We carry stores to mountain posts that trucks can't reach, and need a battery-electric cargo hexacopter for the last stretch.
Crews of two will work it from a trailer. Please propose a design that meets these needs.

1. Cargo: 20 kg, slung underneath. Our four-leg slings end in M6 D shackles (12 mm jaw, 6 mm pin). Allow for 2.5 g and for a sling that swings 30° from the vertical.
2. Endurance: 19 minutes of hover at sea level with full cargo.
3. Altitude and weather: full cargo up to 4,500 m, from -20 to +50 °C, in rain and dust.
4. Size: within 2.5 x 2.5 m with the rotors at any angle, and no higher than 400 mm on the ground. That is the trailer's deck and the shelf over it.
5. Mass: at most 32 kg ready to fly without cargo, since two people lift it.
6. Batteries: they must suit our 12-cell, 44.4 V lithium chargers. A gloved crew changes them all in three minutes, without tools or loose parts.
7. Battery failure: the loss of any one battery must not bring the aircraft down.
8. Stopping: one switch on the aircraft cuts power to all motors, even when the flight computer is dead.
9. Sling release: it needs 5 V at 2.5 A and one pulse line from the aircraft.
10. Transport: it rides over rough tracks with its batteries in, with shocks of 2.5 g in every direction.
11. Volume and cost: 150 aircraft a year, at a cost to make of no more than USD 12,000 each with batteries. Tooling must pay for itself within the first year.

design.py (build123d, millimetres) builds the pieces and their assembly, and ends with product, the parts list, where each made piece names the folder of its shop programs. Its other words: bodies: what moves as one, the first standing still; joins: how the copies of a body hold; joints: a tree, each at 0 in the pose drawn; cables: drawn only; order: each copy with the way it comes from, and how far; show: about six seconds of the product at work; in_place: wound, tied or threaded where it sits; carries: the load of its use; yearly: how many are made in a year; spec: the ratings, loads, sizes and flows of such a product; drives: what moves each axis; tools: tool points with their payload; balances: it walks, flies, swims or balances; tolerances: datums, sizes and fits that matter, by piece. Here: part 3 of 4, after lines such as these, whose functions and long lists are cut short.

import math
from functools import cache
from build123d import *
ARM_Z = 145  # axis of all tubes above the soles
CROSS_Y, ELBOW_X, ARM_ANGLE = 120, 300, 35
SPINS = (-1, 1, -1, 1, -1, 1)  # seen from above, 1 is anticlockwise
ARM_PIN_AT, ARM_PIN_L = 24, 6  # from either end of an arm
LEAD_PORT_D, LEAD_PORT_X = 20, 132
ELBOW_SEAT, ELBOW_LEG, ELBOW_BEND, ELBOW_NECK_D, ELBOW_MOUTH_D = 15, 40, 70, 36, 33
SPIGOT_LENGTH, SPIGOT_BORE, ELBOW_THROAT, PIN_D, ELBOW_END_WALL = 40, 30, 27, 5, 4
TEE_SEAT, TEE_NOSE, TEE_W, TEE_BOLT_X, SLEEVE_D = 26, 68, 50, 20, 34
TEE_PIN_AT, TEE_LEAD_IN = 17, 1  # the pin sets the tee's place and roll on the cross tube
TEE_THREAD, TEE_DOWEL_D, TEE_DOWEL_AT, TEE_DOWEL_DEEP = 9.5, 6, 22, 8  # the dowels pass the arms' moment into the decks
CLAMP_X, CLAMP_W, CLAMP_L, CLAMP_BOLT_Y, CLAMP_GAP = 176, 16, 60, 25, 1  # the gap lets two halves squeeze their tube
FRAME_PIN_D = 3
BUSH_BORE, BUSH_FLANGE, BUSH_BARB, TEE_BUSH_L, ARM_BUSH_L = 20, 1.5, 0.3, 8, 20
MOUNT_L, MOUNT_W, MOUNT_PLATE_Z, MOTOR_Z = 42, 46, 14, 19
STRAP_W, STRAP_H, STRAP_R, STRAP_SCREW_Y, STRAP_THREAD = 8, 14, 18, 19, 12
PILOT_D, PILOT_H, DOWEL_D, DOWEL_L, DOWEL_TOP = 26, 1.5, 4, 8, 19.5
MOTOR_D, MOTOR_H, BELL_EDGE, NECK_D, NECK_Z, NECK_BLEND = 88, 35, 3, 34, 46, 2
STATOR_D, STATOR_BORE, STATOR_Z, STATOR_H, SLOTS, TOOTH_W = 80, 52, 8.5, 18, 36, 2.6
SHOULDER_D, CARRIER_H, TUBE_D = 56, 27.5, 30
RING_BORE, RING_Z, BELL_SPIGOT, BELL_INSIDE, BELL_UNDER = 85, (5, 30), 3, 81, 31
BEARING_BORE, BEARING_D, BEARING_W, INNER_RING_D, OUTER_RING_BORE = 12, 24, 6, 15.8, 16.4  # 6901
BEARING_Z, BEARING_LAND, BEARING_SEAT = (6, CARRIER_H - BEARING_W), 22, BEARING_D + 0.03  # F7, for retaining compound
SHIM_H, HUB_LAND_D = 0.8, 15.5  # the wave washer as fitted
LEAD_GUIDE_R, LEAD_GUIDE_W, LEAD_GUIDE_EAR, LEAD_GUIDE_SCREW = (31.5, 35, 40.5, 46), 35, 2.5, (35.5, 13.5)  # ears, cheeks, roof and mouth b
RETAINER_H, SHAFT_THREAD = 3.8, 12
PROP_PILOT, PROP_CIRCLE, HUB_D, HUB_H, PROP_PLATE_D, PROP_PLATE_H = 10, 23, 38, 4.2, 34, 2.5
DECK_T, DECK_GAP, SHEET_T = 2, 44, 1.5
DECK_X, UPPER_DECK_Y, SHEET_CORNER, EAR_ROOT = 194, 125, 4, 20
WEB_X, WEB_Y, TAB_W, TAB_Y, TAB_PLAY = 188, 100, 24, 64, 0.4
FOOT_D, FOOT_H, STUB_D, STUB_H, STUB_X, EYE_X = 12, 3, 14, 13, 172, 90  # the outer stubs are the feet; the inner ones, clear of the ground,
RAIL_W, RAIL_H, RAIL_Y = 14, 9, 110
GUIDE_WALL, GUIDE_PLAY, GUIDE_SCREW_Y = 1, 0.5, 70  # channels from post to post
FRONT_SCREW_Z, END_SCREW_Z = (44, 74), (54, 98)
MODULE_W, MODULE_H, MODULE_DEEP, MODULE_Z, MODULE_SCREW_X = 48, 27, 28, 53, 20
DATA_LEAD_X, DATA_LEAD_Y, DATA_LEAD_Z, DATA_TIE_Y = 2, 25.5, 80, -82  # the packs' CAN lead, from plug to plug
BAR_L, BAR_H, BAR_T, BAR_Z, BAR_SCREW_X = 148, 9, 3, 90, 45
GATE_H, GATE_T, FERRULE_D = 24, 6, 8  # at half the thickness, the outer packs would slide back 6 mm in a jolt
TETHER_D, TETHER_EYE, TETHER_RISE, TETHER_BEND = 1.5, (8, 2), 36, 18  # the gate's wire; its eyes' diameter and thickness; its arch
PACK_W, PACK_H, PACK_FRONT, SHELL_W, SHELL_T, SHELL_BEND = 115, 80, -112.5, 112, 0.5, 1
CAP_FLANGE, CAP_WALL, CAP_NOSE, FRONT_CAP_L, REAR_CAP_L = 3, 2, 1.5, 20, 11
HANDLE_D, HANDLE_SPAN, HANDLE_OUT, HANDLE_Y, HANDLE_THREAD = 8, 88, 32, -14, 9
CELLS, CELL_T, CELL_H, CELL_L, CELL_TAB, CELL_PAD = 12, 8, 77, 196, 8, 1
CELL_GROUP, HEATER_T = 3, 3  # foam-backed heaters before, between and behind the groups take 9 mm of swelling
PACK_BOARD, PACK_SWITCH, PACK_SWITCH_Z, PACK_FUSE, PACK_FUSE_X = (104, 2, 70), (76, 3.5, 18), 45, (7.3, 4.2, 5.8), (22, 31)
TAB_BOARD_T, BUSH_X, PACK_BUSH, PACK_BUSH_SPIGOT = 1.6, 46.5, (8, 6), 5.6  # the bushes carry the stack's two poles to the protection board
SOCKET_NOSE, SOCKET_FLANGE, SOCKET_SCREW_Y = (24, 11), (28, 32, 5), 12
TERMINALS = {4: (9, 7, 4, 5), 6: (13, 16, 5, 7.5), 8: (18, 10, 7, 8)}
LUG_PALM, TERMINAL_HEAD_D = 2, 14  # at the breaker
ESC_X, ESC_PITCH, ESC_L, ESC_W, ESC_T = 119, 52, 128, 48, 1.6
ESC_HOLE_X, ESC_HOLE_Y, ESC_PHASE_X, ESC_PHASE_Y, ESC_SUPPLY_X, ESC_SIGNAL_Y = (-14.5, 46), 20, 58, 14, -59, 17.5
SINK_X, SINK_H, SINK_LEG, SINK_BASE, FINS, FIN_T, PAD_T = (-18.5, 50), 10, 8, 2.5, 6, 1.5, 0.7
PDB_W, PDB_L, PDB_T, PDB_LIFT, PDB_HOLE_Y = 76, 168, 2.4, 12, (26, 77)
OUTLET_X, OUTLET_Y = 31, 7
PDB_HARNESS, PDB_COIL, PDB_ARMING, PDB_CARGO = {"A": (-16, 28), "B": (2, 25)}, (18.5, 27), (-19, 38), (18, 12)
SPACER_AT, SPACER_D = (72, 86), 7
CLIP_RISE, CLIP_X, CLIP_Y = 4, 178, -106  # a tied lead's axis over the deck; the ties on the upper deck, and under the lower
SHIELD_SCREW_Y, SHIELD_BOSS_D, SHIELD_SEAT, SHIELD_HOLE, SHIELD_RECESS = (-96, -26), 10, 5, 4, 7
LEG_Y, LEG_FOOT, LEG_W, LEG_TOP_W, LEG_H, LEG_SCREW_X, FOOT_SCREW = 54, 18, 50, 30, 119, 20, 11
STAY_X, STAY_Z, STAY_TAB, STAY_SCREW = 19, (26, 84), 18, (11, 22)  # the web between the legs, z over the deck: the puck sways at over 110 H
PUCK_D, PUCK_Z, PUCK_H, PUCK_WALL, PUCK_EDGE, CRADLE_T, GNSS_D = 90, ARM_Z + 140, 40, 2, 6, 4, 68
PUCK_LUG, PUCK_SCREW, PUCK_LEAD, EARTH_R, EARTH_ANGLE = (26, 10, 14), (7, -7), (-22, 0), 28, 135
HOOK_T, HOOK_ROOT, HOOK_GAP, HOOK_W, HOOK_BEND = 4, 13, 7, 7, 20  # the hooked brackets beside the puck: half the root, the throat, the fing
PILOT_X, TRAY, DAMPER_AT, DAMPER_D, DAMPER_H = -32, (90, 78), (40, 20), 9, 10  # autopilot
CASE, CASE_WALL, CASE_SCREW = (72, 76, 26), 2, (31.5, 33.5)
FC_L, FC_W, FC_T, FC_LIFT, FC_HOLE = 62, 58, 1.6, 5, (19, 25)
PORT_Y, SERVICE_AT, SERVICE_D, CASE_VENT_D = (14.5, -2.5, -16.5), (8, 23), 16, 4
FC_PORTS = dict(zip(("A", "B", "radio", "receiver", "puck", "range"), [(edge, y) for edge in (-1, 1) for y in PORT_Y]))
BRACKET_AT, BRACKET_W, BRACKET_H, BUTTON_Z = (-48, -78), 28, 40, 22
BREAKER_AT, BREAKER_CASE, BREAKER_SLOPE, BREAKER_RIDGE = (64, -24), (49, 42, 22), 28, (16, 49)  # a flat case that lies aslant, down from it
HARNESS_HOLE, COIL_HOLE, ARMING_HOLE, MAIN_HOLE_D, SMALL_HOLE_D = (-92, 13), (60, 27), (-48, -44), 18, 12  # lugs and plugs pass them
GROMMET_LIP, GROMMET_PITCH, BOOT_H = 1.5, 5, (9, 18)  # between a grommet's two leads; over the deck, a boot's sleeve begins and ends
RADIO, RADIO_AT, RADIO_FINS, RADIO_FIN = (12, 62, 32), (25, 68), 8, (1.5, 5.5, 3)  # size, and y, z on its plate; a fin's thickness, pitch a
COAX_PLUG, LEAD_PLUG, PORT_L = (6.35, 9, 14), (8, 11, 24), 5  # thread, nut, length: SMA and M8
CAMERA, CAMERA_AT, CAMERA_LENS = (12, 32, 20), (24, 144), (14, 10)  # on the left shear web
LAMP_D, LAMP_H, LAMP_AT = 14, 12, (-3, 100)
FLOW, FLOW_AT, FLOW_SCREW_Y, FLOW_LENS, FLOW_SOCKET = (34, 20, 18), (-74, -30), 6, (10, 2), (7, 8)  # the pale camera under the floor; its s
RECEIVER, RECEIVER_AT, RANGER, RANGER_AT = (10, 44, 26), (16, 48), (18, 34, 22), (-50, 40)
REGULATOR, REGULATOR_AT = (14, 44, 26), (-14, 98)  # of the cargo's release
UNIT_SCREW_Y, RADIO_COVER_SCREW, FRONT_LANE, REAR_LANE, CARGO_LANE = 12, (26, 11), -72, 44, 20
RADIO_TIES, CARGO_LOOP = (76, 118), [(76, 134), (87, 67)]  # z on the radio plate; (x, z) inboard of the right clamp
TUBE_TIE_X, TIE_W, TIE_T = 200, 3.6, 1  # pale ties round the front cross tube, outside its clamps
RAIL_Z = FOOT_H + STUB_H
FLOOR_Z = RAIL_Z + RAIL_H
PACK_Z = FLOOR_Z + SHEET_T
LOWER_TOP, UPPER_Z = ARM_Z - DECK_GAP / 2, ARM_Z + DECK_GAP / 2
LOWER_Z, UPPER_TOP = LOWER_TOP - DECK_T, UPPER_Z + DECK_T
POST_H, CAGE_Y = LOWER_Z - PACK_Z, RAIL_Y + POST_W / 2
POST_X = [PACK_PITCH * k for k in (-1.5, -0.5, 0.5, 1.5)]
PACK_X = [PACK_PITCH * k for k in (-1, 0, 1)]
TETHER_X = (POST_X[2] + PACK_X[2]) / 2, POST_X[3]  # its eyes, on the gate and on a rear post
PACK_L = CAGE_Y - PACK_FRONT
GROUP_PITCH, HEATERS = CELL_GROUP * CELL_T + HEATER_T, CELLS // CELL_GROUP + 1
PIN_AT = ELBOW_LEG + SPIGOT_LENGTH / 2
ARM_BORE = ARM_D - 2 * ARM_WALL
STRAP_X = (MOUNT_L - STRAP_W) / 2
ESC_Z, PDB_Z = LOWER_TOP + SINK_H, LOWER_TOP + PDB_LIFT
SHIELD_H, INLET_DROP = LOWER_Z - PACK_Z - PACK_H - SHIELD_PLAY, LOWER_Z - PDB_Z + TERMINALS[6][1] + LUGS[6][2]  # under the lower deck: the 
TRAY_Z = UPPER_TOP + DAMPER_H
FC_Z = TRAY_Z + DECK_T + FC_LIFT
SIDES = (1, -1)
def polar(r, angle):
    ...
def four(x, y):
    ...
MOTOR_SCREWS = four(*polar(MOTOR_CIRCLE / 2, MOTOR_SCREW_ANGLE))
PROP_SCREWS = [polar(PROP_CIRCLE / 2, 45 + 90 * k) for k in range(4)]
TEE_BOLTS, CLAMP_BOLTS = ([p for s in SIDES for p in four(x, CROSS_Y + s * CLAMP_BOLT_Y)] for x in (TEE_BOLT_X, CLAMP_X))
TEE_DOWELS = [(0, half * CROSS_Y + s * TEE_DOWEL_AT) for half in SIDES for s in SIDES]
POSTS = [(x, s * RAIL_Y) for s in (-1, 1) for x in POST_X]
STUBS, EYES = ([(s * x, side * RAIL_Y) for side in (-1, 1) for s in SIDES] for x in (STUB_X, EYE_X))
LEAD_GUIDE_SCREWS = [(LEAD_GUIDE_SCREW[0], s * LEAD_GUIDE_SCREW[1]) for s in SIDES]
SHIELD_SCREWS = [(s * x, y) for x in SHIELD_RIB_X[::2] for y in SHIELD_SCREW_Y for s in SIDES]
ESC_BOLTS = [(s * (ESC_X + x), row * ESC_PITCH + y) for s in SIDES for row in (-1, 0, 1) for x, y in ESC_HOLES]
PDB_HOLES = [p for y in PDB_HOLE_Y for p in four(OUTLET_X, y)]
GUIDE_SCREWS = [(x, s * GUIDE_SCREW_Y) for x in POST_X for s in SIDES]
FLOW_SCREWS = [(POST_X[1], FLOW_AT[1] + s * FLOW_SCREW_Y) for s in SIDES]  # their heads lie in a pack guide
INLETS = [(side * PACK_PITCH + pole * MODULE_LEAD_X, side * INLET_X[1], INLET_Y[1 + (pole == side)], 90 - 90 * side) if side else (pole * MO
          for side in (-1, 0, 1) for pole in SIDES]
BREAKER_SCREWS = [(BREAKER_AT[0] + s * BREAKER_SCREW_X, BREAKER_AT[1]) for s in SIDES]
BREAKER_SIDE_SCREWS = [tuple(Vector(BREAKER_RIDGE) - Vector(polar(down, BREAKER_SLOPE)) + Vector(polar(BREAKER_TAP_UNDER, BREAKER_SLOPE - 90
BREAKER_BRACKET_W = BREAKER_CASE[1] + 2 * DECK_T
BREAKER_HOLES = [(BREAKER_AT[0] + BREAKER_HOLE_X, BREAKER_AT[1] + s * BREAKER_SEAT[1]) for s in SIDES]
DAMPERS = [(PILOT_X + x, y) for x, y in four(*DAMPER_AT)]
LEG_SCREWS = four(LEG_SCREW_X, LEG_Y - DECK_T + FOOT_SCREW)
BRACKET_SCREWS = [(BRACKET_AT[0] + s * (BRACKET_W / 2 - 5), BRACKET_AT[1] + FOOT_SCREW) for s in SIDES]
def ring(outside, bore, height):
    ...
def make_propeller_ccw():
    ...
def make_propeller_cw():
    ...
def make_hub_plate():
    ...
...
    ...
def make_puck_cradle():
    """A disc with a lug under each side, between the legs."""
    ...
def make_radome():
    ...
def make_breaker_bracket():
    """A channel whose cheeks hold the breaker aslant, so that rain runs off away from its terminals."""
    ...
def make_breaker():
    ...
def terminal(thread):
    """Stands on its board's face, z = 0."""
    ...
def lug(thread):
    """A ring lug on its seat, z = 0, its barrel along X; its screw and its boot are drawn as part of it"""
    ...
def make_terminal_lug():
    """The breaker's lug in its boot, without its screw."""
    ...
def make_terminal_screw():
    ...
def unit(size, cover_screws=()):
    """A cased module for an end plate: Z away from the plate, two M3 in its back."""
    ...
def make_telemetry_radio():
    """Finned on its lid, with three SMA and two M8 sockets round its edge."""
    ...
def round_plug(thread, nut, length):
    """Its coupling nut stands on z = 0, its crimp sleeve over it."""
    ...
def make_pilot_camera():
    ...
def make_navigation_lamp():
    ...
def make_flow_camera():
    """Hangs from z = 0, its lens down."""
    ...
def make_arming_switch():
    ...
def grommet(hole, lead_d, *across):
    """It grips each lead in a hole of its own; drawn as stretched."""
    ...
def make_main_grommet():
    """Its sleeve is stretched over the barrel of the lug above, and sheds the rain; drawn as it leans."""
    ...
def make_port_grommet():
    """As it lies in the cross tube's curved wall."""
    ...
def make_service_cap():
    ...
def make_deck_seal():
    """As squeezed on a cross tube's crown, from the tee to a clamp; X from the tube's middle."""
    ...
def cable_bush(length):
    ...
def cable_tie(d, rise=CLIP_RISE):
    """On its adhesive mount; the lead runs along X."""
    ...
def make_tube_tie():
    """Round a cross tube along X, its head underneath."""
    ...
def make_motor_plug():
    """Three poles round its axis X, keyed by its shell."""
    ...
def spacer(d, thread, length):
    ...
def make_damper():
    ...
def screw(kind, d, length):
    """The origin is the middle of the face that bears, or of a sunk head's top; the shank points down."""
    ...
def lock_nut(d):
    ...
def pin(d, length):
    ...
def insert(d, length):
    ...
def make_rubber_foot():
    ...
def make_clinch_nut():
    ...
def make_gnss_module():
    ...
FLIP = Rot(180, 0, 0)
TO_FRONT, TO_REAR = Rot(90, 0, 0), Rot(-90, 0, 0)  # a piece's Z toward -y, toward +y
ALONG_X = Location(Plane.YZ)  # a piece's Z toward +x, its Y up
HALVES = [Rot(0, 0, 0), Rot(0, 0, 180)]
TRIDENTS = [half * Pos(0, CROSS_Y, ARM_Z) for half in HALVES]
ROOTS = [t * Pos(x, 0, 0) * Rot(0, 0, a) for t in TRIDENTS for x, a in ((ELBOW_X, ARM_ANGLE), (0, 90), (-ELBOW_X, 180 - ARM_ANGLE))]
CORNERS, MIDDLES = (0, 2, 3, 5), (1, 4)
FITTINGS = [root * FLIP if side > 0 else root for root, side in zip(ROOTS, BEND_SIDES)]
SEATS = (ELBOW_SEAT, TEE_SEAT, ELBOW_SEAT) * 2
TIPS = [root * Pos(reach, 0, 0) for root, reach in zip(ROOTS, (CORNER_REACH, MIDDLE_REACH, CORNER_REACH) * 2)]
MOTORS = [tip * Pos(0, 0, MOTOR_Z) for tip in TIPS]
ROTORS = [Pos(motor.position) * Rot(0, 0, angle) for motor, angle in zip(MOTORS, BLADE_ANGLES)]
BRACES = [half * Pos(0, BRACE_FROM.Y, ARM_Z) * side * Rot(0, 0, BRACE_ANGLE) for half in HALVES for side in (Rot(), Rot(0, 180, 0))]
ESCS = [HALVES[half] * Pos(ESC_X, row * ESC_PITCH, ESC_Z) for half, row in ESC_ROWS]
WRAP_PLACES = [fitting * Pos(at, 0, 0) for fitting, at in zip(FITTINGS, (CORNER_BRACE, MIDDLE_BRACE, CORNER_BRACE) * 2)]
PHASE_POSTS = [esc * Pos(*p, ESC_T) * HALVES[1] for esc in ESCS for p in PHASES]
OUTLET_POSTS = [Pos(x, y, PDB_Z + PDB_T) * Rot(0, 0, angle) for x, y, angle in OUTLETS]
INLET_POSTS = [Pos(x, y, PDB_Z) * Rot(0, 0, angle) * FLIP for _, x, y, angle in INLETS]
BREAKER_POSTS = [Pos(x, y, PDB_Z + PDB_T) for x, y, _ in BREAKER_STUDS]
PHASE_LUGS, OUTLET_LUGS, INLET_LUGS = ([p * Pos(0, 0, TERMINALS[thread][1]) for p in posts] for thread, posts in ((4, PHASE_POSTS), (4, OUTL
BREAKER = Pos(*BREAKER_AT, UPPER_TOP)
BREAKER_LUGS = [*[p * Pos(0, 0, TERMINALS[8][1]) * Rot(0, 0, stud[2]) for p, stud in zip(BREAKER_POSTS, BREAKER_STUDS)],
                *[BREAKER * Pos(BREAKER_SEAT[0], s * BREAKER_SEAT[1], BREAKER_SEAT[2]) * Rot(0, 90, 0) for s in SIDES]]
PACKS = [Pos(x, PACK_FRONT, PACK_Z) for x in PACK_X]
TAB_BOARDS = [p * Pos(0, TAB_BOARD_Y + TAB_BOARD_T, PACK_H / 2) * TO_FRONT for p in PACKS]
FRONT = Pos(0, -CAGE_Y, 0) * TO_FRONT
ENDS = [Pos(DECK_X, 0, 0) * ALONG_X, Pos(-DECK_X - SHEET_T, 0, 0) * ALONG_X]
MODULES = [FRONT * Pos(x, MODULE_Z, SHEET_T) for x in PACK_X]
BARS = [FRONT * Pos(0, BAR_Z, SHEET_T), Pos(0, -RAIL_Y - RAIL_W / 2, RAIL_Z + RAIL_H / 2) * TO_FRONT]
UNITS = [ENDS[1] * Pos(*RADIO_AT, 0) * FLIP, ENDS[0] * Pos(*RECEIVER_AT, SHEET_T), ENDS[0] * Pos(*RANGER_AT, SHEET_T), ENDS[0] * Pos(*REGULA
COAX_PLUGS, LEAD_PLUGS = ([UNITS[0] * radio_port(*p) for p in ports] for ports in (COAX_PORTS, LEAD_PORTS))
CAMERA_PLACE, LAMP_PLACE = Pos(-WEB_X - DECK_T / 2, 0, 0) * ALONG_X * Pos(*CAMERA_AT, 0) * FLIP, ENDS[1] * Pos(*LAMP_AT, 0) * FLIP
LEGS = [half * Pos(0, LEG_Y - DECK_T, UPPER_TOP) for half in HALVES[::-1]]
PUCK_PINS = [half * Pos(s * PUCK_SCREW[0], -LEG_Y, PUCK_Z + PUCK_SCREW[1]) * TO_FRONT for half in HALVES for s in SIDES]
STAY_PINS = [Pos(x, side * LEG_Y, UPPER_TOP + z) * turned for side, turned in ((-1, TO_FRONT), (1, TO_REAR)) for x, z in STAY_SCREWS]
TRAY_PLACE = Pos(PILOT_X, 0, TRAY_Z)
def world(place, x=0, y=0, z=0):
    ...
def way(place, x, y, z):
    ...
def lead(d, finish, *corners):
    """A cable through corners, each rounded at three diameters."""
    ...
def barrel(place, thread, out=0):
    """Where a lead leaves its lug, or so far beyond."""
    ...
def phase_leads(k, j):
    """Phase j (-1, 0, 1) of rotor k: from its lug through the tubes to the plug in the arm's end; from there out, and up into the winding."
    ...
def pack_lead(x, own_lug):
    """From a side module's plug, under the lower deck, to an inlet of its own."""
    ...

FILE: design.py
def data_leads(out):
    """The packs' CAN bus branches off at the rangefinder, and runs from plug to plug."""
    y, neck = -CAGE_Y - SHEET_T - DATA_LEAD_Y, MODULE_Z + MODULE_H / 2
    into = lambda x: [(x, y, DATA_LEAD_Z), (x, y, neck)]
    first = [(out, RANGER_AT[0] - RANGER[1] / 2, RANGER_AT[1]), (out, -100, RANGER_AT[1]), (out, y, DATA_LEAD_Z), *into(PACK_X[-1] + DATA_LEAD_X)]
    return [lead(3, "black rubber", *points) for points in (first, *[into(a + DATA_LEAD_X)[::-1] + into(b - DATA_LEAD_X) for a, b in zip(PACK_X, PACK_X[1:])])]


def breaker_leads():
    """Side by side under the upper deck, with a half twist, so that their fields partly cancel at the compass."""
    out, back, near, far = BREAKER_LUGS
    level, over = barrel(out, 8).Z, UPPER_Z - 4.7
    rise = lambda own_lug, start: [(x, barrel(own_lug, 8).Y, level) for x in (start, barrel(own_lug, 8).X)] + [barrel(own_lug, 8)]
    return [lead(8, "black rubber", barrel(out, 8), barrel(out, 8, 12), *rise(near, 62)),
            lead(8, "black rubber", barrel(back, 8), barrel(back, 8, 7), (32, -19, over), (48, -30, over), *rise(far, 63))]


def radio_leads(out):
    """Round the radio: its own lead with a drip loop, the two cameras', the lamp's, and its aerials."""
    black, grey, x = "black rubber", "#c4c6c2 rubber", world(COAX_PLUGS[0]).X
    (video, stub, whip), (data, flow) = ([world(p, z=plug[2]) for p in places] for places, plug in ((COAX_PLUGS, COAX_PLUG), (LEAD_PLUGS, LEAD_PLUG)))
    above, camera, socket = UPPER_TOP + CLIP_RISE, world(CAMERA_PLACE, 0, CAMERA[2] / 2, CAMERA[0] - 3), (FLOW_AT[0] - FLOW[0] / 2, FLOW_AT[1], FLOOR_Z - FLOW[2] + 4)
    return [lead(3, grey, port("radio"), port("radio", 22), (-120, -34, above), (-162, FRONT_LANE, above), (-out, FRONT_LANE, above), (-out, FRONT_LANE, 32),
                 (x, -56, 26), (x, -45, data.Z), data),
            lead(3, grey, flow, flow - Vector(0, 0, 12), (x + 12, -14, 12), (-150, -14, 8), (-112, *socket[1:]), socket),
            lead(2, black, camera, camera - Vector(0, 0, 8), video + Vector(0, 0, 8), video),
            lead(2, black, (x + 2, LAMP_AT[0], LAMP_AT[1] - LAMP_D / 2), (x + 2, LAMP_AT[0], RADIO_AT[1] + RADIO[2] / 2)),
            lead(5, black, stub, stub + Vector(0, 0, 20)), lead(3, black, whip, (x, whip.Y, 18), (x, 72, 3))]


def port(name, out=0):
    edge, y = FC_PORTS[name]
    return PILOT_X + edge * (FC_L / 2 - 2 + out), y, TRAY_Z + DECK_T + PORT_Z

def harness():
    top, above, red, black, grey = PDB_Z + PDB_T, UPPER_TOP + CLIP_RISE, "red rubber", "black rubber", "#c4c6c2 rubber"
    out, level, under, front = DECK_X + SHEET_T + CLIP_RISE, port("A")[2], UPPER_Z - 9.5, -CROSS_Y - CLAMP_L / 2 - CLIP_RISE
    cables = [c for k in range(6) for j in (-1, 0, 1) for c in phase_leads(k, j)] + breaker_leads() + data_leads(out) + radio_leads(out)
    cables += [pack_lead(inlet[0], own_lug) for inlet, own_lug in zip(INLETS, INLET_LUGS)]
    for k, esc in enumerate(ESCS):
        for s, colour, own_lug in zip(SIDES, (red, black), OUTLET_LUGS[2 * k:]):
            start, pad = barrel(own_lug, 4), world(esc, ESC_SUPPLY_X, s * OUTLET_Y, ESC_T)
            cables.append(lead(4, colour, start, (pad.X, pad.Y, start.Z), pad))
        across = OUTLET_X - ESC_X
        cables.append(lead(2, "white rubber", *[world(esc, x, ESC_SIGNAL_Y, z) for x, z in ((ESC_SUPPLY_X, ESC_T), (ESC_SUPPLY_X, 14.5), (across, 14.5), (across, top - ESC_Z))]))
    for name, s in zip("AB", SIDES):
        hole = HARNESS_HOLE[0], HARNESS_HOLE[1] + s * GROMMET_PITCH / 2
        cables.append(lead(3, black, port(name), port(name, 11), (*hole, level), (*hole, under), (*PDB_HARNESS[name], under), (*PDB_HARNESS[name], top)))
    button, coil, low = UPPER_TOP + BUTTON_Z, world(BREAKER, COIL_HOLE[0] - BREAKER_AT[0], BREAKER_CASE[1] / 2, 33), UPPER_Z - 14
    coil_hole, cargo_hole = [(COIL_HOLE[0], COIL_HOLE[1] + s * GROMMET_PITCH / 2) for s in SIDES[::-1]]
    return cables + [
        lead(3, black, (*PDB_COIL, top), (*PDB_COIL, under), (*cargo_hole, under), (*cargo_hole, coil.Z), coil),
        lead(3, black, (*PDB_CARGO, top), (*PDB_CARGO, under), (*coil_hole, under), (*coil_hole, UPPER_TOP + 14), (110, CARGO_LANE, above), (out, CARGO_LANE, above),
             (out, REGULATOR_AT[0] + UNIT_SCREW_Y, REGULATOR_AT[1] + REGULATOR[2] / 2)),
        lead(2.5, black, (*PDB_ARMING, top), (*PDB_ARMING, low), (ARMING_HOLE[0], 26, low), (*ARMING_HOLE, low), (*ARMING_HOLE, button), (BRACKET_AT[0], BRACKET_AT[1] + 19, button)),
        lead(3, black, port("puck"), port("puck", 17), (14, 0, PUCK_Z - 55), (*PUCK_LEAD, PUCK_Z - 25), (*PUCK_LEAD, PUCK_Z + CRADLE_T)),
        lead(3, black, port("receiver"), port("receiver", 23), (40, 30, above), (55, REAR_LANE, above), (out, REAR_LANE, above), (out, 28, RECEIVER_AT[1] + RECEIVER[2] / 2)),
        lead(3, black, port("range"), port("range", 19), (33, -52, above), (46, FRONT_LANE, above), (out, FRONT_LANE, above), (out, RANGER_AT[0], RANGER_AT[1] + RANGER[2] / 2)),
        # For the release of the cargo's sling: from its regulator, and stowed ahead of the front cross tube
        lead(5, grey, *[(out + 4.5, y, z) for y, z in ((REGULATOR_AT[0] - REGULATOR[1] / 2, REGULATOR_AT[1]), (-112, REGULATOR_AT[1]), (front, CARGO_LOOP[0][1]))],
             *[(x, front, z) for x, z in CARGO_LOOP]),
        lead(3, black, *[(*polar(r, EARTH_ANGLE), PUCK_Z + z) for r, z in ((EARTH_R, CRADLE_T), (EARTH_R, -8), (57, -2))], (-52, LEG_Y + 4, PUCK_Z - 55),  # earths the antenna at a foot screw
             *[(x, LEG_SCREWS[0][1], UPPER_TOP + DECK_T + 2) for x in (-42, -LEG_SCREW_X - 2.5)]),
        lead(3, black, (out, 0, RECEIVER_AT[1] - RECEIVER[2] / 2), (out, 4, 26), (out + 3, 56, 3)),
        lead(3, black, (out, 14, RECEIVER_AT[1] - RECEIVER[2] / 2), (out, 36, 10), (out, 105, 17)),
        lead(3, black, (out, -45, RANGER_AT[1] - RANGER[2] / 2), (out, -48, 18), (out, -60, 3))]  # drains the airframe's static charge on landing


if __name__ == "__main__":
    m3 = {n: screw("button", 3, n) for n in (6, 8, 10, 14, 20, 30)}
    m4 = {n: screw("button", 4, n) for n in (8, 10, 16)}
    nut3, nut4, insert3 = lock_nut(3), lock_nut(4), insert(3, 4)
    outer, inner = ring(BEARING_D, OUTER_RING_BORE, BEARING_W), ring(INNER_RING_D, BEARING_BORE, BEARING_W)
    strap_screw, motor_screw, retainer_screw, thumb_screw = screw("cap", 3, 25), screw("cap", 4, 12), screw("sunk", 5, 12), screw("thumb", 4, GATE_T + 7)
    clamp_bolt, deck_screw, tee_dowel = screw("cap", 4, 35), screw("cap", 4, 10), pin(TEE_DOWEL_D, TEE_DOWEL_DEEP + DECK_T)
    shim, dowel, elbow_pin, pack_insert = ring(HUB_LAND_D, BEARING_BORE + 0.1, SHIM_H), pin(DOWEL_D, DOWEL_L), pin(PIN_D, 40), insert(4, 6)
    deck_spacer, board_post, board_spacer = spacer(SPACER_D, 4, DECK_GAP), spacer(5.5, 3, PDB_LIFT), ring(6, 3.2, FC_LIFT)
    pad, tee_bush, arm_bush = block(SINK_X[1] - SINK_X[0] - 2, ESC_W - 2 * SINK_LEG - 2, PAD_T), cable_bush(TEE_BUSH_L), cable_bush(ARM_BUSH_L)
    arm_pin, stub_pin, coax_plug, lead_plug = pin(DOWEL_D, ARM_PIN_L), pin(FRAME_PIN_D, RAIL_W), round_plug(*COAX_PLUG), round_plug(*LEAD_PLUG)
    heater, cell_pad, pack_fuse = block(HEATER_T, CELL_L - 8, CELL_H - 4), block(SHELL_W - 4, CELL_L, CELL_PAD), block(*PACK_FUSE)
    harness_grommet, small_grommet = grommet(MAIN_HOLE_D, 3, GROMMET_PITCH / 2, -GROMMET_PITCH / 2), grommet(SMALL_HOLE_D, 2.5, 0)
    pack_tie, large_tie, small_tie = cable_tie(5, INLET_DROP), cable_tie(5), cable_tie(3)
    assembly = Compound(children=[
        Pos(0, 0, LOWER_Z) * make_lower_deck(),  # Lower deck-1
        Pos(0, 0, UPPER_Z) * make_upper_deck(),  # Upper deck-1
        *[half * Pos(WEB_X - DECK_T / 2, 0, ARM_Z) * ALONG_X * make_shear_web() for half in HALVES],  # Shear web
        *[Pos(*p, LOWER_TOP) * deck_spacer for p in four(*SPACER_AT)],  # Deck spacer
        *[Pos(*p, z) * turned * m4[10] for z, turned in ((LOWER_Z, FLIP), (UPPER_TOP, Rot())) for p in four(*SPACER_AT)],  # Spacer screw with thread lock
        *[t * FLIP * Pos(s * CLAMP_X - CLAMP_W / 2, 0, 0) * ALONG_X * make_tube_clamp() for t in TRIDENTS for s in SIDES],  # Tube clamp
        *[t * Pos(s * CLAMP_X - CLAMP_W / 2, 0, 0) * ALONG_X * make_clamp_cap() for t in TRIDENTS for s in SIDES],  # Clamp cap
        *[Pos(*p, LOWER_Z) * FLIP * clamp_bolt for p in CLAMP_BOLTS],  # Clamp bolt with thread lock
        *[Pos(*p, LOWER_Z) * FLIP * deck_screw for p in TEE_BOLTS],  # Tee screw with thread lock
        *[Pos(*p, UPPER_TOP) * deck_screw for p in TEE_BOLTS + CLAMP_BOLTS],  # Deck screw with thread lock
        *[Pos(x, CLIP_Y, LOWER_Z) * FLIP * Rot(0, 0, 90) * pack_tie for x, *_ in INLETS],  # Pack lead tie
        Pos(0, 0, LOWER_Z) * make_window_liner(),  # Window liner-1
        Pos(0, 0, LOWER_Z - SHIELD_H) * make_inlet_guard(),  # Inlet guard-1
        *[Pos(*p, LOWER_Z - SHIELD_SEAT) * FLIP * m3[8] for p in SHIELD_SCREWS],  # Guard screw with thread lock
        *[Pos(*p, UPPER_TOP) * small_tie for p in ((-CLIP_X, FRONT_LANE), (CLIP_X, REAR_LANE), (CLIP_X, FRONT_LANE), (CLIP_X, CARGO_LANE))],  # Signal lead tie
        ENDS[0] * Pos(DATA_TIE_Y, RANGER_AT[1], SHEET_T) * small_tie,  # Data lead tie-1
        *[ENDS[1] * Pos(FRONT_LANE, z, 0) * Rot(0, 0, 90) * FLIP * small_tie for z in RADIO_TIES],  # Radio lead tie
        Pos(CLAMP_X, -CROSS_Y - CLAMP_L / 2, CARGO_LOOP[0][1]) * TO_FRONT * large_tie,  # Cargo lead tie-1
        *[TRIDENTS[1] * Pos(s * TUBE_TIE_X, 0, 0) * make_tube_tie() for s in SIDES],  # Tube tie

        *[t * make_cross_tube() for t in TRIDENTS],  # Cross tube
        *[FITTINGS[k] * make_tee() for k in MIDDLES],  # Tee
        *[Pos(*p, z) * tee_dowel for z in (LOWER_Z, UPPER_Z - TEE_DOWEL_DEEP) for p in TEE_DOWELS],  # Tee dowel
        *[t * Pos(TEE_PIN_AT, 0, DECK_GAP / 2 - DOWEL_L) * dowel for t in TRIDENTS],  # Tee pin
        *[t * Pos(0, -CLAMP_L / 2, 0) * TO_FRONT * tee_bush for t in TRIDENTS],  # Tee bush
        *[t * half * make_deck_seal() for t in TRIDENTS for half in HALVES],  # Deck seal
        *[t * Pos(s * LEAD_PORT_X, 0, 0) * make_port_grommet() for t in TRIDENTS for s in SIDES],  # Port grommet
        *[FITTINGS[k] * Rot(0, 0, -ARM_ANGLE) * make_elbow() for k in CORNERS],  # Elbow
        *[t * Pos(s * (ELBOW_X - PIN_AT), 0, -20) * elbow_pin for t in TRIDENTS for s in SIDES],  # Elbow pin
        *[FITTINGS[k] * Pos(ELBOW_SEAT, 0, 0) * make_corner_arm() for k in CORNERS],  # Corner arm
        *[FITTINGS[k] * Pos(TEE_SEAT, 0, 0) * make_middle_arm() for k in MIDDLES],  # Middle arm
        *[f * Pos(seat + ARM_PIN_AT, ARM_BORE / 2, 0) * TO_REAR * arm_pin for f, seat in zip(FITTINGS, SEATS)],  # Arm pin
        *[tip * Pos(ARM_PIN_AT, 0, 0) * ALONG_X * arm_bush for tip in TIPS],  # Arm bush
        *[tip * make_motor_plug() for tip in TIPS],  # Motor plug
        *[b * make_brace() for b in BRACES],  # Brace
        *[WRAP_PLACES[k] * make_middle_wrap() for k in MIDDLES],  # Middle wrap
        *[WRAP_PLACES[k] * make_corner_wrap() for k in CORNERS],  # Corner wrap

        *[t * make_motor_mount() for t in TIPS],  # Motor mount
        *[t * Pos(0, 0, DOWEL_TOP - DOWEL_L) * dowel for t in TIPS],  # Mount dowel
        *[t * Pos(s * STRAP_X - STRAP_W / 2, 0, 0) * ALONG_X * make_mount_strap() for t in TIPS for s in SIDES],  # Mount strap
        *[t * Pos(*p, -STRAP_H) * FLIP * strap_screw for t in TIPS for p in four(STRAP_X, STRAP_SCREW_Y)],  # Strap screw with thread lock
        *[t * Pos(*p, MOUNT_PLATE_Z) * FLIP * motor_screw for t in TIPS for p in MOTOR_SCREWS],  # Motor screw with thread lock
        *[m * make_stator_carrier() for m in MOTORS],  # Stator carrier
        *[m * make_lead_guide() for m in MOTORS],  # Lead guide
        *[m * Pos(*p, -LEAD_GUIDE_EAR) * FLIP * m3[6] for m in MOTORS for p in LEAD_GUIDE_SCREWS],  # Lead guide screw with thread lock
        *[m * Pos(0, 0, STATOR_Z) * make_stator_core() for m in MOTORS],  # Motor stator
        *[m * Pos(0, 0, STATOR_Z) * make_winding() for m in MOTORS],  # Motor winding
        *[m * Pos(0, 0, z) * outer for m in MOTORS for z in BEARING_Z],  # Bearing outer ring
        *[r * Pos(0, 0, z) * inner for r in ROTORS for z in BEARING_Z],  # Bearing inner ring
        *[r * Pos(0, 0, CARRIER_H) * shim for r in ROTORS],  # Preload washer
        *[r * make_motor_shaft() for r in ROTORS],  # Motor shaft
        *[r * make_bell() for r in ROTORS],  # Bell
        *[r * Pos(0, 0, RING_Z[0]) * make_back_ring() for r in ROTORS],  # Back ring
        *[r * Pos(0, 0, STATOR_Z) * make_magnet_ring() for r in ROTORS],  # Motor magnet ring
        *[r * Pos(0, 0, BEARING_Z[0] - RETAINER_H) * make_retainer() for r in ROTORS],  # Retainer
        *[r * Pos(0, 0, BEARING_Z[0] - RETAINER_H) * FLIP * retainer_screw for r in ROTORS],  # Retainer screw with thread lock
        *[r * Pos(0, 0, NECK_Z + HUB_H / 2) * make_propeller_cw() for r, spin in zip(ROTORS, SPINS) if spin < 0],  # Propeller CW
        *[r * Pos(0, 0, NECK_Z + HUB_H / 2) * make_propeller_ccw() for r, spin in zip(ROTORS, SPINS) if spin > 0],  # Propeller CCW
        *[r * Pos(0, 0, NECK_Z + HUB_H) * make_hub_plate() for r in ROTORS],  # Hub plate
        *[r * Pos(*p, NECK_Z + HUB_H + PROP_PLATE_H) * m4[16] for r in ROTORS for p in PROP_SCREWS],  # Hub screw with thread lock

        *[Pos(*p, PACK_Z) * make_cage_post() for p in POSTS],  # Cage post
        *[Pos(*p, LOWER_TOP) * m4[10] for p in POSTS],  # Post screw with thread lock
        Pos(0, 0, FLOOR_Z) * make_cage_floor(),  # Cage floor-1
        *[Pos(x, 0, PACK_Z) * Rot(0, 0, 90) * make_pack_guide() for x in POST_X],  # Pack guide
        *[Pos(*p, PACK_Z + GUIDE_WALL) * m3[8] for p in GUIDE_SCREWS],  # Guide screw
        *[Pos(*p, FLOOR_Z) * FLIP * nut3 for p in GUIDE_SCREWS],  # Guide nut
        *[half * Pos(0, -RAIL_Y, RAIL_Z) * make_cargo_rail() for half in HALVES],  # Cargo rail
        *[Pos(*p, RAIL_Z) * FLIP * m4[16] for p in POSTS],  # Rail screw with thread lock
        *[Pos(*p, FOOT_H) * make_stub() for p in STUBS],  # Stub
        *[Pos(*p, FOOT_H) * make_cargo_eye() for p in EYES],  # Cargo eye
        *[Pos(x, y - RAIL_W / 2, RAIL_Z + RAIL_H / 2) * TO_REAR * stub_pin for x, y in sorted(STUBS + EYES, key=lambda p: p[1])],  # Stub pin
        *[Pos(*p, FOOT_H) * make_rubber_foot() for p in STUBS],  # Rubber foot
        ENDS[0] * make_end_plate(),  # End plate-1
        ENDS[1] * make_radio_plate(),  # Radio plate-1
        *[half * ENDS[0] * Pos(s * RAIL_Y, z, SHEET_T) * m4[10] for half in HALVES for s in SIDES for z in END_SCREW_Z],  # End plate screw with thread lock
        FRONT * make_front_plate(),  # Front plate-1
        *[FRONT * Pos(x, z, SHEET_T) * m4[10] for x in POST_X for z in FRONT_SCREW_Z],  # Front plate screw with thread lock
        *[FRONT * Pos(s * BAR_SCREW_X, BAR_Z, 0) * FLIP * make_clinch_nut() for s in SIDES],  # Clinch nut
        *[bar * make_tie_bar() for bar in BARS],  # Tie bar
        *[BARS[0] * Pos(s * BAR_SCREW_X, 0, BAR_T) * m3[6] for s in SIDES],  # Upper bar screw with thread lock
        *[BARS[1] * Pos(s * BAR_SCREW_X, 0, BAR_T) * m3[8] for s in SIDES],  # Lower bar screw with thread lock
        *[m * make_module_case() for m in MODULES],  # Module case
        *[m * Pos(0, 0, MODULE_DEEP) * make_module_lid() for m in MODULES],  # Module lid
        *[m * make_pack_plug() for m in MODULES],  # Pack plug
        *[m * face * Pos(s * MODULE_SCREW_X, 0, SHEET_T) * m3[8] for face in (FLIP, Pos(0, 0, MODULE_DEEP)) for m in MODULES for s in SIDES],  # Module screw with thread lock
        UNITS[0] * make_telemetry_radio(),  # Telemetry radio-1
        *[p * coax_plug for p in COAX_PLUGS],  # Coax plug
        *[p * lead_plug for p in LEAD_PLUGS],  # Lead plug
        LAMP_PLACE * make_navigation_lamp(),  # Navigation lamp-1
        LAMP_PLACE * FLIP * Pos(0, 0, SHEET_T) * m3[6],  # Lamp screw with thread lock-1
        CAMERA_PLACE * make_pilot_camera(),  # Pilot camera-1
        *[CAMERA_PLACE * FLIP * Pos(s * UNIT_SCREW_Y, 0, DECK_T) * m3[8] for s in SIDES],  # Camera screw with thread lock
        Pos(*FLOW_AT, FLOOR_Z) * make_flow_camera(),  # Flow camera-1
        *[Pos(*p, PACK_Z + GUIDE_WALL) * m3[8] for p in FLOW_SCREWS],  # Flow camera screw with thread lock
        Pos(*FLOW_AT, FLOOR_Z) * Pos(FLOW_SOCKET[0], -FLOW[1] / 2, -FLOW_SOCKET[1]) * TO_FRONT * screw("button", 4, 6),  # Port screw with thread lock-1
        *[UNITS[0] * Pos(*p, RADIO[0]) * m3[6] for p in four(*RADIO_COVER_SCREW)],  # Radio cover screw
        UNITS[1] * unit(RECEIVER),  # Command receiver-1
        UNITS[2] * unit(RANGER),  # Rangefinder-1
        UNITS[3] * unit(REGULATOR),  # Cargo regulator-1
        *[u * FLIP * Pos(s * UNIT_SCREW_Y, 0, SHEET_T) * m3[6] for u in UNITS for s in SIDES],  # Unit screw with thread lock

        *[p * Pos(0, PACK_L / 2, 0) * make_pack_shell() for p in PACKS],  # Pack shell
        *[p * Pos(0, PACK_L / 2, PACK_H) * FLIP * make_pack_cover() for p in PACKS],  # Pack cover
        *[p * Pos(0, 0, PACK_H / 2) * TO_REAR * make_pack_front_cap() for p in PACKS],  # Pack front cap
        *[p * Pos(0, PACK_L, PACK_H / 2) * TO_FRONT * make_pack_rear_cap() for p in PACKS],  # Pack rear cap
        *[p * Pos(0, PACK_L, PACK_H / 2 + HANDLE_Y) * TO_REAR * make_pack_handle() for p in PACKS],  # Pack handle
        *[p * Pos(s * HANDLE_SPAN / 2, PACK_L - CAP_FLANGE, PACK_H / 2 + HANDLE_Y) * TO_FRONT * m4[10] for p in PACKS for s in SIDES],  # Handle screw with thread lock
        *[p * Pos(x, FRONT_CAP_L, SHELL_T + CELL_PAD) * make_cell() for p in PACKS for x in CELL_X],  # Cell
        *[p * Pos(x, FRONT_CAP_L + CELL_L / 2, SHELL_T + CELL_PAD + 2) * heater for p in PACKS for x in HEATER_X],  # Pack heater
        *[p * Pos(0, FRONT_CAP_L + CELL_L / 2, SHELL_T + z) * cell_pad for p in PACKS for z in (0, CELL_PAD + CELL_H)],  # Cell pad
        *[t * make_tab_board() for t in TAB_BOARDS],  # Tab board
        *[t * Pos(s * BUSH_X, 0, TAB_BOARD_T) * make_pack_bush() for t in TAB_BOARDS for s in SIDES],  # Pack terminal
        *[t * Pos(0, 0, TAB_BOARD_T + PACK_BUSH[1]) * make_protection_board() for t in TAB_BOARDS],  # Protection board
        *[p * Pos(s * BUSH_X, PACK_BOARD_Y, PACK_H / 2) * TO_FRONT * m4[8] for p in PACKS for s in SIDES],  # Pack terminal screw with thread lock
        *[p * Pos(x, PACK_BOARD_Y - PACK_FUSE[1] / 2, PLUG_Z - PACK_FUSE[2] / 2) * pack_fuse for p in PACKS for x in PACK_FUSE_X],  # Pack fuse
        *[p * Pos(0, 0, PLUG_Z) * TO_REAR * make_pack_socket() for p in PACKS],  # Pack socket
        *[p * Pos(0, 0, PLUG_Z + s * SOCKET_SCREW_Y) * TO_FRONT * m3[6] for p in PACKS for s in SIDES],  # Socket screw with thread lock
        *[p * Pos(0, PACK_L, GATE_Z) * TO_REAR * pack_insert for p in PACKS],  # Pack insert
        Pos(0, CAGE_Y, FRONT_SCREW_Z[1]) * TO_REAR * make_pack_gate(),  # Pack gate-1
        *[Pos(x, CAGE_Y + GATE_T, FRONT_SCREW_Z[1]) * TO_REAR * thumb_screw for x in PACK_X + POST_X[1:3]],  # Thumb screw
        Pos(TETHER_X[1], CAGE_Y, FRONT_SCREW_Z[1]) * TO_REAR * ring(8, 4.3, GATE_T),  # Tether spacer-1
        Pos(TETHER_X[0], CAGE_Y + GATE_T + TETHER_EYE[1] / 2, FRONT_SCREW_Z[1]) * make_gate_tether(),  # Gate tether-1
        Pos(TETHER_X[0], CAGE_Y + GATE_T + TETHER_EYE[1], FRONT_SCREW_Z[1]) * TO_REAR * screw("button", 4, 6),  # Gate eye screw with thread lock-1
        Pos(TETHER_X[1], CAGE_Y + GATE_T + TETHER_EYE[1], FRONT_SCREW_Z[1]) * TO_REAR * m4[16],  # Post eye screw with thread lock-1

        *[e * Pos(0, 0, -SINK_H) * make_heat_sink() for e in ESCS],  # Heat sink
        *[e * Pos(sum(SINK_X) / 2, 0, -PAD_T) * pad for e in ESCS],  # Thermal pad
        *[e * make_speed_controller() for e in ESCS],  # Speed controller
        *[p * terminal(4) for p in PHASE_POSTS],  # Phase terminal
        *[p * lug(4) for p in PHASE_LUGS],  # Phase lug
        *[Pos(*p, ESC_Z + ESC_T) * m3[20] for p in ESC_BOLTS],  # Controller screw
        *[Pos(*p, LOWER_Z) * FLIP * nut3 for p in ESC_BOLTS],  # Controller nut
        Pos(0, 0, PDB_Z) * make_distribution_board(),  # Distribution board-1
        *[p * terminal(4) for p in OUTLET_POSTS],  # Outlet terminal
        *[p * lug(4) for p in OUTLET_LUGS],  # Outlet lug
        *[p * terminal(6) for p in INLET_POSTS],  # Inlet terminal
        *[p * lug(6) for p in INLET_LUGS],  # Inlet lug
        *[p * terminal(8) for p in BREAKER_POSTS],  # Breaker terminal
        *[p * lug(8) for p in BREAKER_LUGS[:2]],  # Breaker lug
        *[Pos(*p, LOWER_TOP) * board_post for p in PDB_HOLES],  # Board post
        *[Pos(*p, LOWER_Z) * FLIP * m3[6] for p in PDB_HOLES],  # Post foot screw with thread lock
        *[Pos(*p, PDB_Z + PDB_T) * m3[8] for p in PDB_HOLES],  # Board screw with thread lock

        BREAKER * make_breaker(),  # Remote breaker-1
        BREAKER * make_breaker_bracket(),  # Breaker bracket-1

        *[BREAKER * Pos(x, side * BREAKER_BRACKET_W / 2, z) * turned * m3[8] for side, turned in ((-1, TO_FRONT), (1, TO_REAR)) for x, z in BREAKER_SIDE_SCREWS],  # Cheek screw with thread lock
        *[Pos(*p, UPPER_TOP + DECK_T) * m4[10] for p in BREAKER_SCREWS],  # Breaker screw
        *[Pos(*p, UPPER_Z) * FLIP * nut4 for p in BREAKER_SCREWS],  # Breaker nut
        *[p * make_terminal_lug() for p in BREAKER_LUGS[2:]],  # Terminal lug
        *[p * Pos(0, 0, LUG_PALM) * make_terminal_screw() for p in BREAKER_LUGS[2:]],  # Terminal screw
        *[Pos(*p, UPPER_Z) * make_main_grommet() for p in BREAKER_HOLES],  # Main grommet
        *[Pos(*p, UPPER_Z) * harness_grommet for p in (HARNESS_HOLE, COIL_HOLE)],  # Harness grommet
        Pos(*ARMING_HOLE, UPPER_Z) * small_grommet,  # Small grommet-1
        Pos(*BRACKET_AT, UPPER_TOP) * make_switch_bracket(),  # Switch bracket-1
        Pos(*BRACKET_AT, UPPER_TOP + BUTTON_Z) * TO_FRONT * make_arming_switch(),  # Arming switch-1
        Pos(BRACKET_AT[0], BRACKET_AT[1] + DECK_T, UPPER_TOP + BUTTON_Z) * TO_REAR * spacer(11, 8, 2.5),  # Switch nut-1
        *[Pos(*p, UPPER_TOP) * make_damper() for p in DAMPERS],  # Damper
        *[Pos(*p, z) * turned * m3[6] for z, turned in ((UPPER_Z, FLIP), (TRAY_Z + DECK_T, Rot())) for p in DAMPERS],  # Damper screw with thread lock
        TRAY_PLACE * make_autopilot_tray(),  # Autopilot tray-1
        *[TRAY_PLACE * Pos(*p, DECK_T) * board_spacer for p in four(*FC_HOLE)],  # Autopilot spacer
        Pos(PILOT_X, 0, FC_Z) * make_autopilot_board(),  # Autopilot board-1
        *[Pos(PILOT_X, 0, FC_Z) * Pos(*p, FC_T) * m3[14] for p in four(*FC_HOLE)],  # Autopilot screw
        *[TRAY_PLACE * Pos(*p, 0) * FLIP * nut3 for p in four(*FC_HOLE)],  # Autopilot nut
        TRAY_PLACE * Pos(0, 0, DECK_T) * make_autopilot_case(),  # Autopilot case-1
        *[TRAY_PLACE * Pos(x, 0, DECK_T) * ALONG_X * make_port_seal() for x in (-CASE[0] / 2, CASE[0] / 2 - CASE_WALL)],  # Port seal
        TRAY_PLACE * Pos(*SERVICE_AT, DECK_T + CASE[2] - CASE_WALL) * make_service_cap(),  # Service cap-1
        *[TRAY_PLACE * Pos(*p, 0) * FLIP * make_clinch_nut() for p in four(*CASE_SCREW)],  # Tray clinch nut
        *[TRAY_PLACE * Pos(*p, DECK_T + CASE[2]) * m3[30] for p in four(*CASE_SCREW)],  # Case screw with thread lock
        *[leg * make_pedestal_leg() for leg in LEGS],  # Pedestal leg
        Pos(STAY_X, 0, UPPER_TOP + sum(STAY_Z) / 2) * ALONG_X * FLIP * make_pedestal_web(),  # Pedestal web-1
        *[p * m3[10] for p in STAY_PINS],  # Web screw
        *[p * Pos(0, 0, -2 * DECK_T) * FLIP * nut3 for p in STAY_PINS],  # Web nut
        *[Pos(*p, UPPER_TOP + DECK_T) * m3[10] for p in LEG_SCREWS + BRACKET_SCREWS],  # Foot screw
        *[Pos(*p, UPPER_Z) * FLIP * nut3 for p in LEG_SCREWS + BRACKET_SCREWS],  # Foot nut
        Pos(0, 0, PUCK_Z) * make_puck_cradle(),  # Puck cradle-1
        *[p * Pos(0, 0, -DECK_T) * insert3 for p in PUCK_PINS],  # Cradle insert
        *[half * Pos(0, -LEG_Y, PUCK_Z) * TO_FRONT * make_puck_hook() for half in HALVES],  # Puck hook
        *[p * Pos(0, 0, HOOK_T) * m3[10] for p in PUCK_PINS],  # Cradle screw with thread lock
        Pos(0, 0, PUCK_Z + CRADLE_T) * make_gnss_module(),  # GNSS module-1
        Pos(0, 0, PUCK_Z + CRADLE_T) * make_radome(),  # Radome-1
    ])


# ================================================================ Product
def copies(name, first, last=None):
    return [f"{name}-{n}" for n in range(first, (last or first) + 1)]


def share(name, k, each=1):
    """The copies that belong to the k-th of several like units."""
    return copies(name, k * each + 1, (k + 1) * each)


def put(names, direction=None, travel=60):
    return {"put": names, "from": direction, "travel": travel} if direction else {"put": names}


def group(name, *steps):
    return {"group": name, "steps": list(steps)}


def own(name, material, finish, **more):
    return {name: {"folder": name.lower().replace(" ", "_"), "material": material, "finish": finish, **more}}


def standard(size, *names, finish="blackened steel"):
    return {name: {"bought": size, "finish": finish} for name in names}


def tapped(d, pitch, *spans):
    return [{"male": False, "d": d, "pitch": pitch, "from": list(a), "to": list(b)} for a, b in spans]


UP, DOWN, AHEAD, BEHIND, RIGHT, LEFT = [0, 0, 1], [0, 0, -1], [0, -1, 0], [0, 1, 0], [1, 0, 0], [-1, 0, 0]
LOCK = " with thread lock"
AL6061, AL7075, AL5052 = "aluminium 6061-T6", "aluminium 7075-T6", "aluminium 5052-H32"
BLACK, GRAPHITE, NYLON = "#1c1d1f anodised", "#222325 anodised", "#26272a plastic"
ARMS = ["Corner arm-1", "Middle arm-1", "Corner arm-2", "Corner arm-3", "Middle arm-2", "Corner arm-4"]
SOCKETS = ["Elbow-1", "Tee-1", "Elbow-2", "Elbow-3", "Tee-2", "Elbow-4"]
WRAPS = ["Corner wrap-1", "Middle wrap-1", "Corner wrap-2", "Corner wrap-3", "Middle wrap-2", "Corner wrap-4"]
GROMMETS = copies("Main grommet", 1, 2) + copies("Harness grommet", 1, 2) + ["Small grommet-1"]
PROPELLERS = [f"Propeller {'CCW' if spin > 0 else 'CW'}-{k // 2 + 1}" for k, spin in enumerate(SPINS)]
STATOR = "wound outrunner stator 80 x 18 mm, 36 slots, 120 rpm/V, 48 V, 40 A lasting, 100 A for 10 s, sensorless"
BLADES = "carbon propeller 29 x 13 in, {}, balanced, 10 mm bore, four holes for M4 on 23 mm, rated 6000 rpm"
UNIT_THREADS = tapped(3, 0.5, *[((s * UNIT_SCREW_Y, 0, 0), (s * UNIT_SCREW_Y, 0, 7)) for s in SIDES])


def terminal_and_lug(name, thread, amps, wire, *grams):
    _, height, pins, engaged = TERMINALS[thread]
    pitch = {4: 0.7, 6: 1, 8: 1.25}[thread]
    return {f"{name} terminal": {"bought": f"press-fit power terminal M{thread}, {pins ** 2} pins, {amps}", "material": "brass C360", "finish": "tin", "grams": grams[0],
                                 "threads": tapped(thread, pitch, ((0, 0, height), (0, 0, height - engaged - 1.5)))},
            f"{name} lug": {"bought": f"ring lug M{thread} for {wire}, with locking screw and insulating boot", "finish": "black plastic", "grams": grams[1],
                            "threads": [{"male": True, "d": thread, "pitch": pitch, "from": [0, 0, 0], "to": [0, 0, -engaged]}]}}


def motor_steps(k):
    one = lambda name: share(name, k)
    outer, inner = share("Bearing outer ring", k, 2), share("Bearing inner ring", k, 2)
    return [group(f"bell {k + 1}", put(one("Bell")), put(one("Motor shaft"), UP), put(one("Back ring"), DOWN), put(one("Motor magnet ring"), DOWN)),
            group(f"motor {k + 1}", put(one("Stator carrier")), put(one("Motor stator") + one("Motor winding"), UP), put([outer[0], inner[0]], DOWN), put([outer[1], inner[1]], UP),
                  put(one("Lead guide"), DOWN), put(share("Lead guide screw" + LOCK, k, 2), DOWN),
                  put(one("Preload washer"), UP), put([f"@bell {k + 1}"], UP), put(one("Retainer"), DOWN), put(one("Retainer screw" + LOCK), DOWN)),
            group(f"mount {k + 1}", put(one("Motor mount")), put(one("Mount dowel"), DOWN), put([f"@motor {k + 1}"], UP), put(share("Motor screw" + LOCK, k, 4), DOWN))]


def trident_steps(t):
    """In a flat jig: the arms are pinned and bonded into their sockets, the braces slide in along the middle arm until they sit, and the joints are wrapped."""
    arms = range(3 * t, 3 * t + 3)
    right, middle, left = arms
    outward = {k: way(ROOTS[k], 1, 0, 0) for k in arms}
    return [*[group(f"bush {k + 1}", put(share("Arm bush", k)), put(share("Motor plug", k), way(ROOTS[k], -1, 0, 0))) for k in arms], group(
        f"trident {t + 1}", put(share("Cross tube", t)), put([SOCKETS[middle]], way(TRIDENTS[t], 1, 0, 0), 320), put(share("Tee pin", t), UP),
        put([SOCKETS[right]], way(TRIDENTS[t], 1, 0, 0)), put([SOCKETS[left]], way(TRIDENTS[t], -1, 0, 0)),
        put(share("Tee bush", t) + share("Port grommet", t, 2), way(TRIDENTS[t], 0, -1, 0)), put(share("Tee dowel", t, 2), DOWN), put(share("Tee dowel", t + 2, 2), UP),
        put(share("Elbow pin", t, 2), UP), *[put([ARMS[k]], outward[k], 80) for k in arms], *[put(share("Arm pin", k), way(FITTINGS[k], 0, 1, 0), 20) for k in arms],
        put(share("Brace", t, 2), outward[middle], 280), {"put": [WRAPS[k] for k in arms], "in_place": "wound"}, *[put([f"@bush {k + 1}"], outward[k], 80) for k in arms])]


def pack_steps(n):
    """The stack is soldered, wired and tried on the bench, and only then goes into its shell."""
    pads = share("Cell pad", n, 2)
    layers = [name for _, name in sorted([*zip(CELL_X, share("Cell", n, CELLS)), *zip(HEATER_X, share("Pack heater", n, HEATERS))])]
    return [group(f"pack board {n + 1}", put(share("Protection board", n)), put(share("Pack fuse", n, 2) + share("Pack socket", n), AHEAD)),
            group(f"tab board {n + 1}", put(share("Tab board", n)), put(share("Pack terminal", n, 2), AHEAD)),
            group(f"stack {n + 1}", put(layers[:1]), *[put([name], RIGHT, 20) for name in layers[1:]], put([f"@tab board {n + 1}"], AHEAD),
                  put([f"@pack board {n + 1}"], AHEAD), put(share("Pack terminal screw" + LOCK, n, 2), AHEAD)),
            group(f"rear cap {n + 1}", put(share("Pack rear cap", n)), put(share("Pack insert", n) + share("Pack handle", n), BEHIND), put(share("Handle screw" + LOCK, n, 2), AHEAD)),
            group(f"pack {n + 1}", put(share("Pack shell", n)), put(pads[:1], UP), put([f"@stack {n + 1}"], UP, 90),
                  put(share("Pack front cap", n), AHEAD), put(share("Socket screw" + LOCK, n, 2), AHEAD), put([f"@rear cap {n + 1}"], BEHIND),
                  put(pads[1:], UP), put(share("Pack cover", n), UP, 90))]


def joins():
    pairs = []
    for k in range(6):
        n = k + 1
        pairs += [[f"Motor stator-{n}", f"Stator carrier-{n}", "glue"], [f"Motor shaft-{n}", f"Bell-{n}", "press"], [f"Back ring-{n}", f"Bell-{n}", "glue"],
                  [f"Motor magnet ring-{n}", f"Back ring-{n}", "glue"], [f"Mount dowel-{n}", f"Motor mount-{n}", "glue"], [ARMS[k], SOCKETS[k], "glue"],
                  [WRAPS[k], ARMS[k], "glue"], [f"Arm pin-{n}", SOCKETS[k], "glue"], [f"Motor plug-{n}", f"Arm bush-{n}", "press"]]
        pairs += [[f"Thermal pad-{n}", f"Heat sink-{n}", "glue"]]  # it is only tacky, and the board squeezes it
        pairs += [[c, f"Stator carrier-{n}", "glue"] for c in share("Bearing outer ring", k, 2)] + [[c, f"Speed controller-{n}", "press"] for c in share("Phase terminal", k, 3)]
        pairs += [[SOCKETS[k], f"Cross tube-{k // 3 + 1}", "glue"], [f"Arm bush-{n}", ARMS[k], "press"]]  # tubes and sockets: toughened two-part epoxy on etched faces
    for n, k in enumerate(CORNERS, 1):
        pairs += [[f"Elbow pin-{n}", f"Elbow-{n}", "glue"], *[[f"Brace-{n}", c, "glue"] for j in (k, MIDDLES[k // 3]) for c in (ARMS[j], WRAPS[j])]]
    for n in range(3):
        cells, one = share("Cell", n, CELLS), lambda name: share(name, n)[0]
        shells = [one("Pack shell"), one("Pack cover")]
        pairs += [[c, cell, "glue"] for c, cell in zip(share("Pack heater", n, HEATERS), cells[::CELL_GROUP] + cells[-1:])] + [[*shells, "glue"]]
        pairs += [[c, s, "glue"] for c, s in zip(share("Cell pad", n, 2), shells)] + [[c, share("Cell pad", n, 2)[0], "glue"] for c in cells]
        pairs += [[s, one(cap), "glue"] for s in shells for cap in ("Pack front cap", "Pack rear cap")] + [[one("Protection board"), one("Pack front cap"), "glue"]]
        pairs += [[c, one("Protection board"), "solder"] for c in share("Pack fuse", n, 2) + [one("Pack socket")]] + [[c, one("Tab board"), "solder"] for c in cells + share("Pack terminal", n, 2)]
    for t in range(2):
        pairs += [[c, f"Tee-{t + 1}", "glue"] for c in share("Tee dowel", t, 2) + share("Tee dowel", t + 2, 2) + share("Tee pin", t)] + [[f"Tee bush-{t + 1}", f"Tee-{t + 1}", "press"]]
        pairs += [[c, f"Cross tube-{t + 1}", "snap"] for c in share("Port grommet", t, 2)] + [[c, f"Cross tube-{t + 1}", "glue"] for c in share("Deck seal", t, 2)]
        pairs += [[c, f"Cargo rail-{t + 1}", "glue"] for c in share("Stub", t, 2) + share("Cargo eye", t, 2) + share("Stub pin", t, 4)]
    pairs += [[f"Rubber foot-{n}", f"Stub-{n}", "glue"] for n in range(1, 5)] + [[c, "Front plate-1", "press"] for c in copies("Clinch nut", 1, 2)]
    pairs += [[c, "Autopilot tray-1", "press"] for c in copies("Tray clinch nut", 1, 4)] + [[c, "Cross tube-2", "tie"] for c in copies("Tube tie", 1, 2)]
    pairs += [[c, "Distribution board-1", "press"] for c in copies("Breaker terminal", 1, 2) + copies("Inlet terminal", 1, 6) + copies("Outlet terminal", 1, 12)]
    pairs += [[c, "Pack gate-1", "press"] for c in copies("Thumb screw", 1, 5)]
    # The inserts are knurled and melted in
    pairs += [[f"Pack insert-{n}", f"Pack rear cap-{n}", "press"] for n in (1, 2, 3)]
    pairs += [[c, "Puck cradle-1", "press"] for c in copies("Cradle insert", 1, 4)] + [["Radome-1", "Puck cradle-1", "glue"]]
    pairs += [[c, "Upper deck-1", "snap"] for c in GROMMETS] + [["Service cap-1", "Autopilot case-1", "snap"]] + [[c, "Autopilot case-1", "glue"] for c in copies("Port seal", 1, 2)]
    pairs += [[c, "Lower deck-1", "glue"] for c in copies("Pack lead tie", 1, 6) + ["Window liner-1"]] + [[c, "Upper deck-1", "glue"] for c in copies("Signal lead tie", 1, 4)]
    pairs += [[c, "Radio plate-1", "glue"] for c in copies("Radio lead tie", 1, 2)] + [["Cargo lead tie-1", "Tube clamp-4", "glue"], ["Data lead tie-1", "End plate-1", "glue"]]
    return pairs + [["GNSS module-1", "Puck cradle-1", "glue"]] + [[c, "Lower deck-1", "glue"] for c in copies("Shear web", 1, 2)]


product = {
    "name": "Heavy-lift cargo hexacopter drone",
    "yearly": 150,
    "balances": True,
    "pieces": {
        **own("Hub plate", AL6061, BLACK), **own("Stator carrier", AL6061, BLACK), **own("Bell", AL7075, BLACK), **own("Back ring", "mild steel S235", "#1c1d1f paint"),
        **own("Motor shaft", "stainless steel 420", "stainless steel"), **own("Retainer", "stainless steel 303", "stainless steel"),
        **own("Motor mount", AL6061, BLACK), **own("Mount strap", AL6061, BLACK),
        **own("Corner arm", AL7075, GRAPHITE), **own("Middle arm", AL7075, GRAPHITE), **own("Cross tube", AL7075, GRAPHITE), **own("Brace", AL7075, GRAPHITE),
        **own("Elbow", "aluminium A356", "#222325 paint"), **own("Tee", AL6061, BLACK), **own("Tube clamp", AL6061, BLACK), **own("Clamp cap", AL6061, BLACK),
        **own("Lead guide", "PA6-GF30 V0", NYLON), **own("Window liner", "PA12", NYLON), **own("Inlet guard", "PA12", NYLON),
        **own("Lower deck", AL7075, GRAPHITE), **own("Upper deck", AL7075, GRAPHITE), **own("Shear web", AL6061, GRAPHITE), **own("Cage floor", AL7075, GRAPHITE),
        **own("End plate", AL6061, GRAPHITE), **own("Radio plate", AL6061, GRAPHITE), **own("Front plate", AL6061, GRAPHITE), **own("Tie bar", AL6061, "aluminium"), **own("Pack gate", AL7075, BLACK),
        **own("Cage post", AL6061, BLACK), **own("Pack guide", "aluminium 6063-T6", BLACK), **own("Cargo rail", AL6061, BLACK), **own("Stub", AL6061, BLACK), **own("Cargo eye", AL6061, BLACK),
        **own("Module case", AL6061, BLACK), **own("Module lid", AL6061, "aluminium"), **own("Tab board", "FR4", "green plastic"),
        **own("Pack shell", AL5052, BLACK), **own("Pack cover", AL5052, BLACK), **own("Pack front cap", "PA6-GF30 V0", NYLON), **own("Pack rear cap", "PA6-GF30 V0", NYLON),
        **own("Heat sink", "aluminium 6063-T6", BLACK), **own("Speed controller", "FR4", "green plastic"), **own("Distribution board", "FR4", "green plastic"),
        **own("Autopilot board", "FR4", "green plastic"), **own("Autopilot tray", AL6061, BLACK), **own("Autopilot case", AL6061, "#56595c anodised"), **own("Port seal", "rubber EPDM", "black rubber"),
        **own("Pedestal leg", AL5052, GRAPHITE), **own("Pedestal web", AL5052, "#56595c anodised"), **own("Switch bracket", AL5052, "aluminium"), **own("Puck cradle", "PA12", NYLON), **own("Radome", "ASA", NYLON),
        **own("Puck hook", AL6061, "#56595c anodised"), **own("Breaker bracket", AL5052, GRAPHITE),
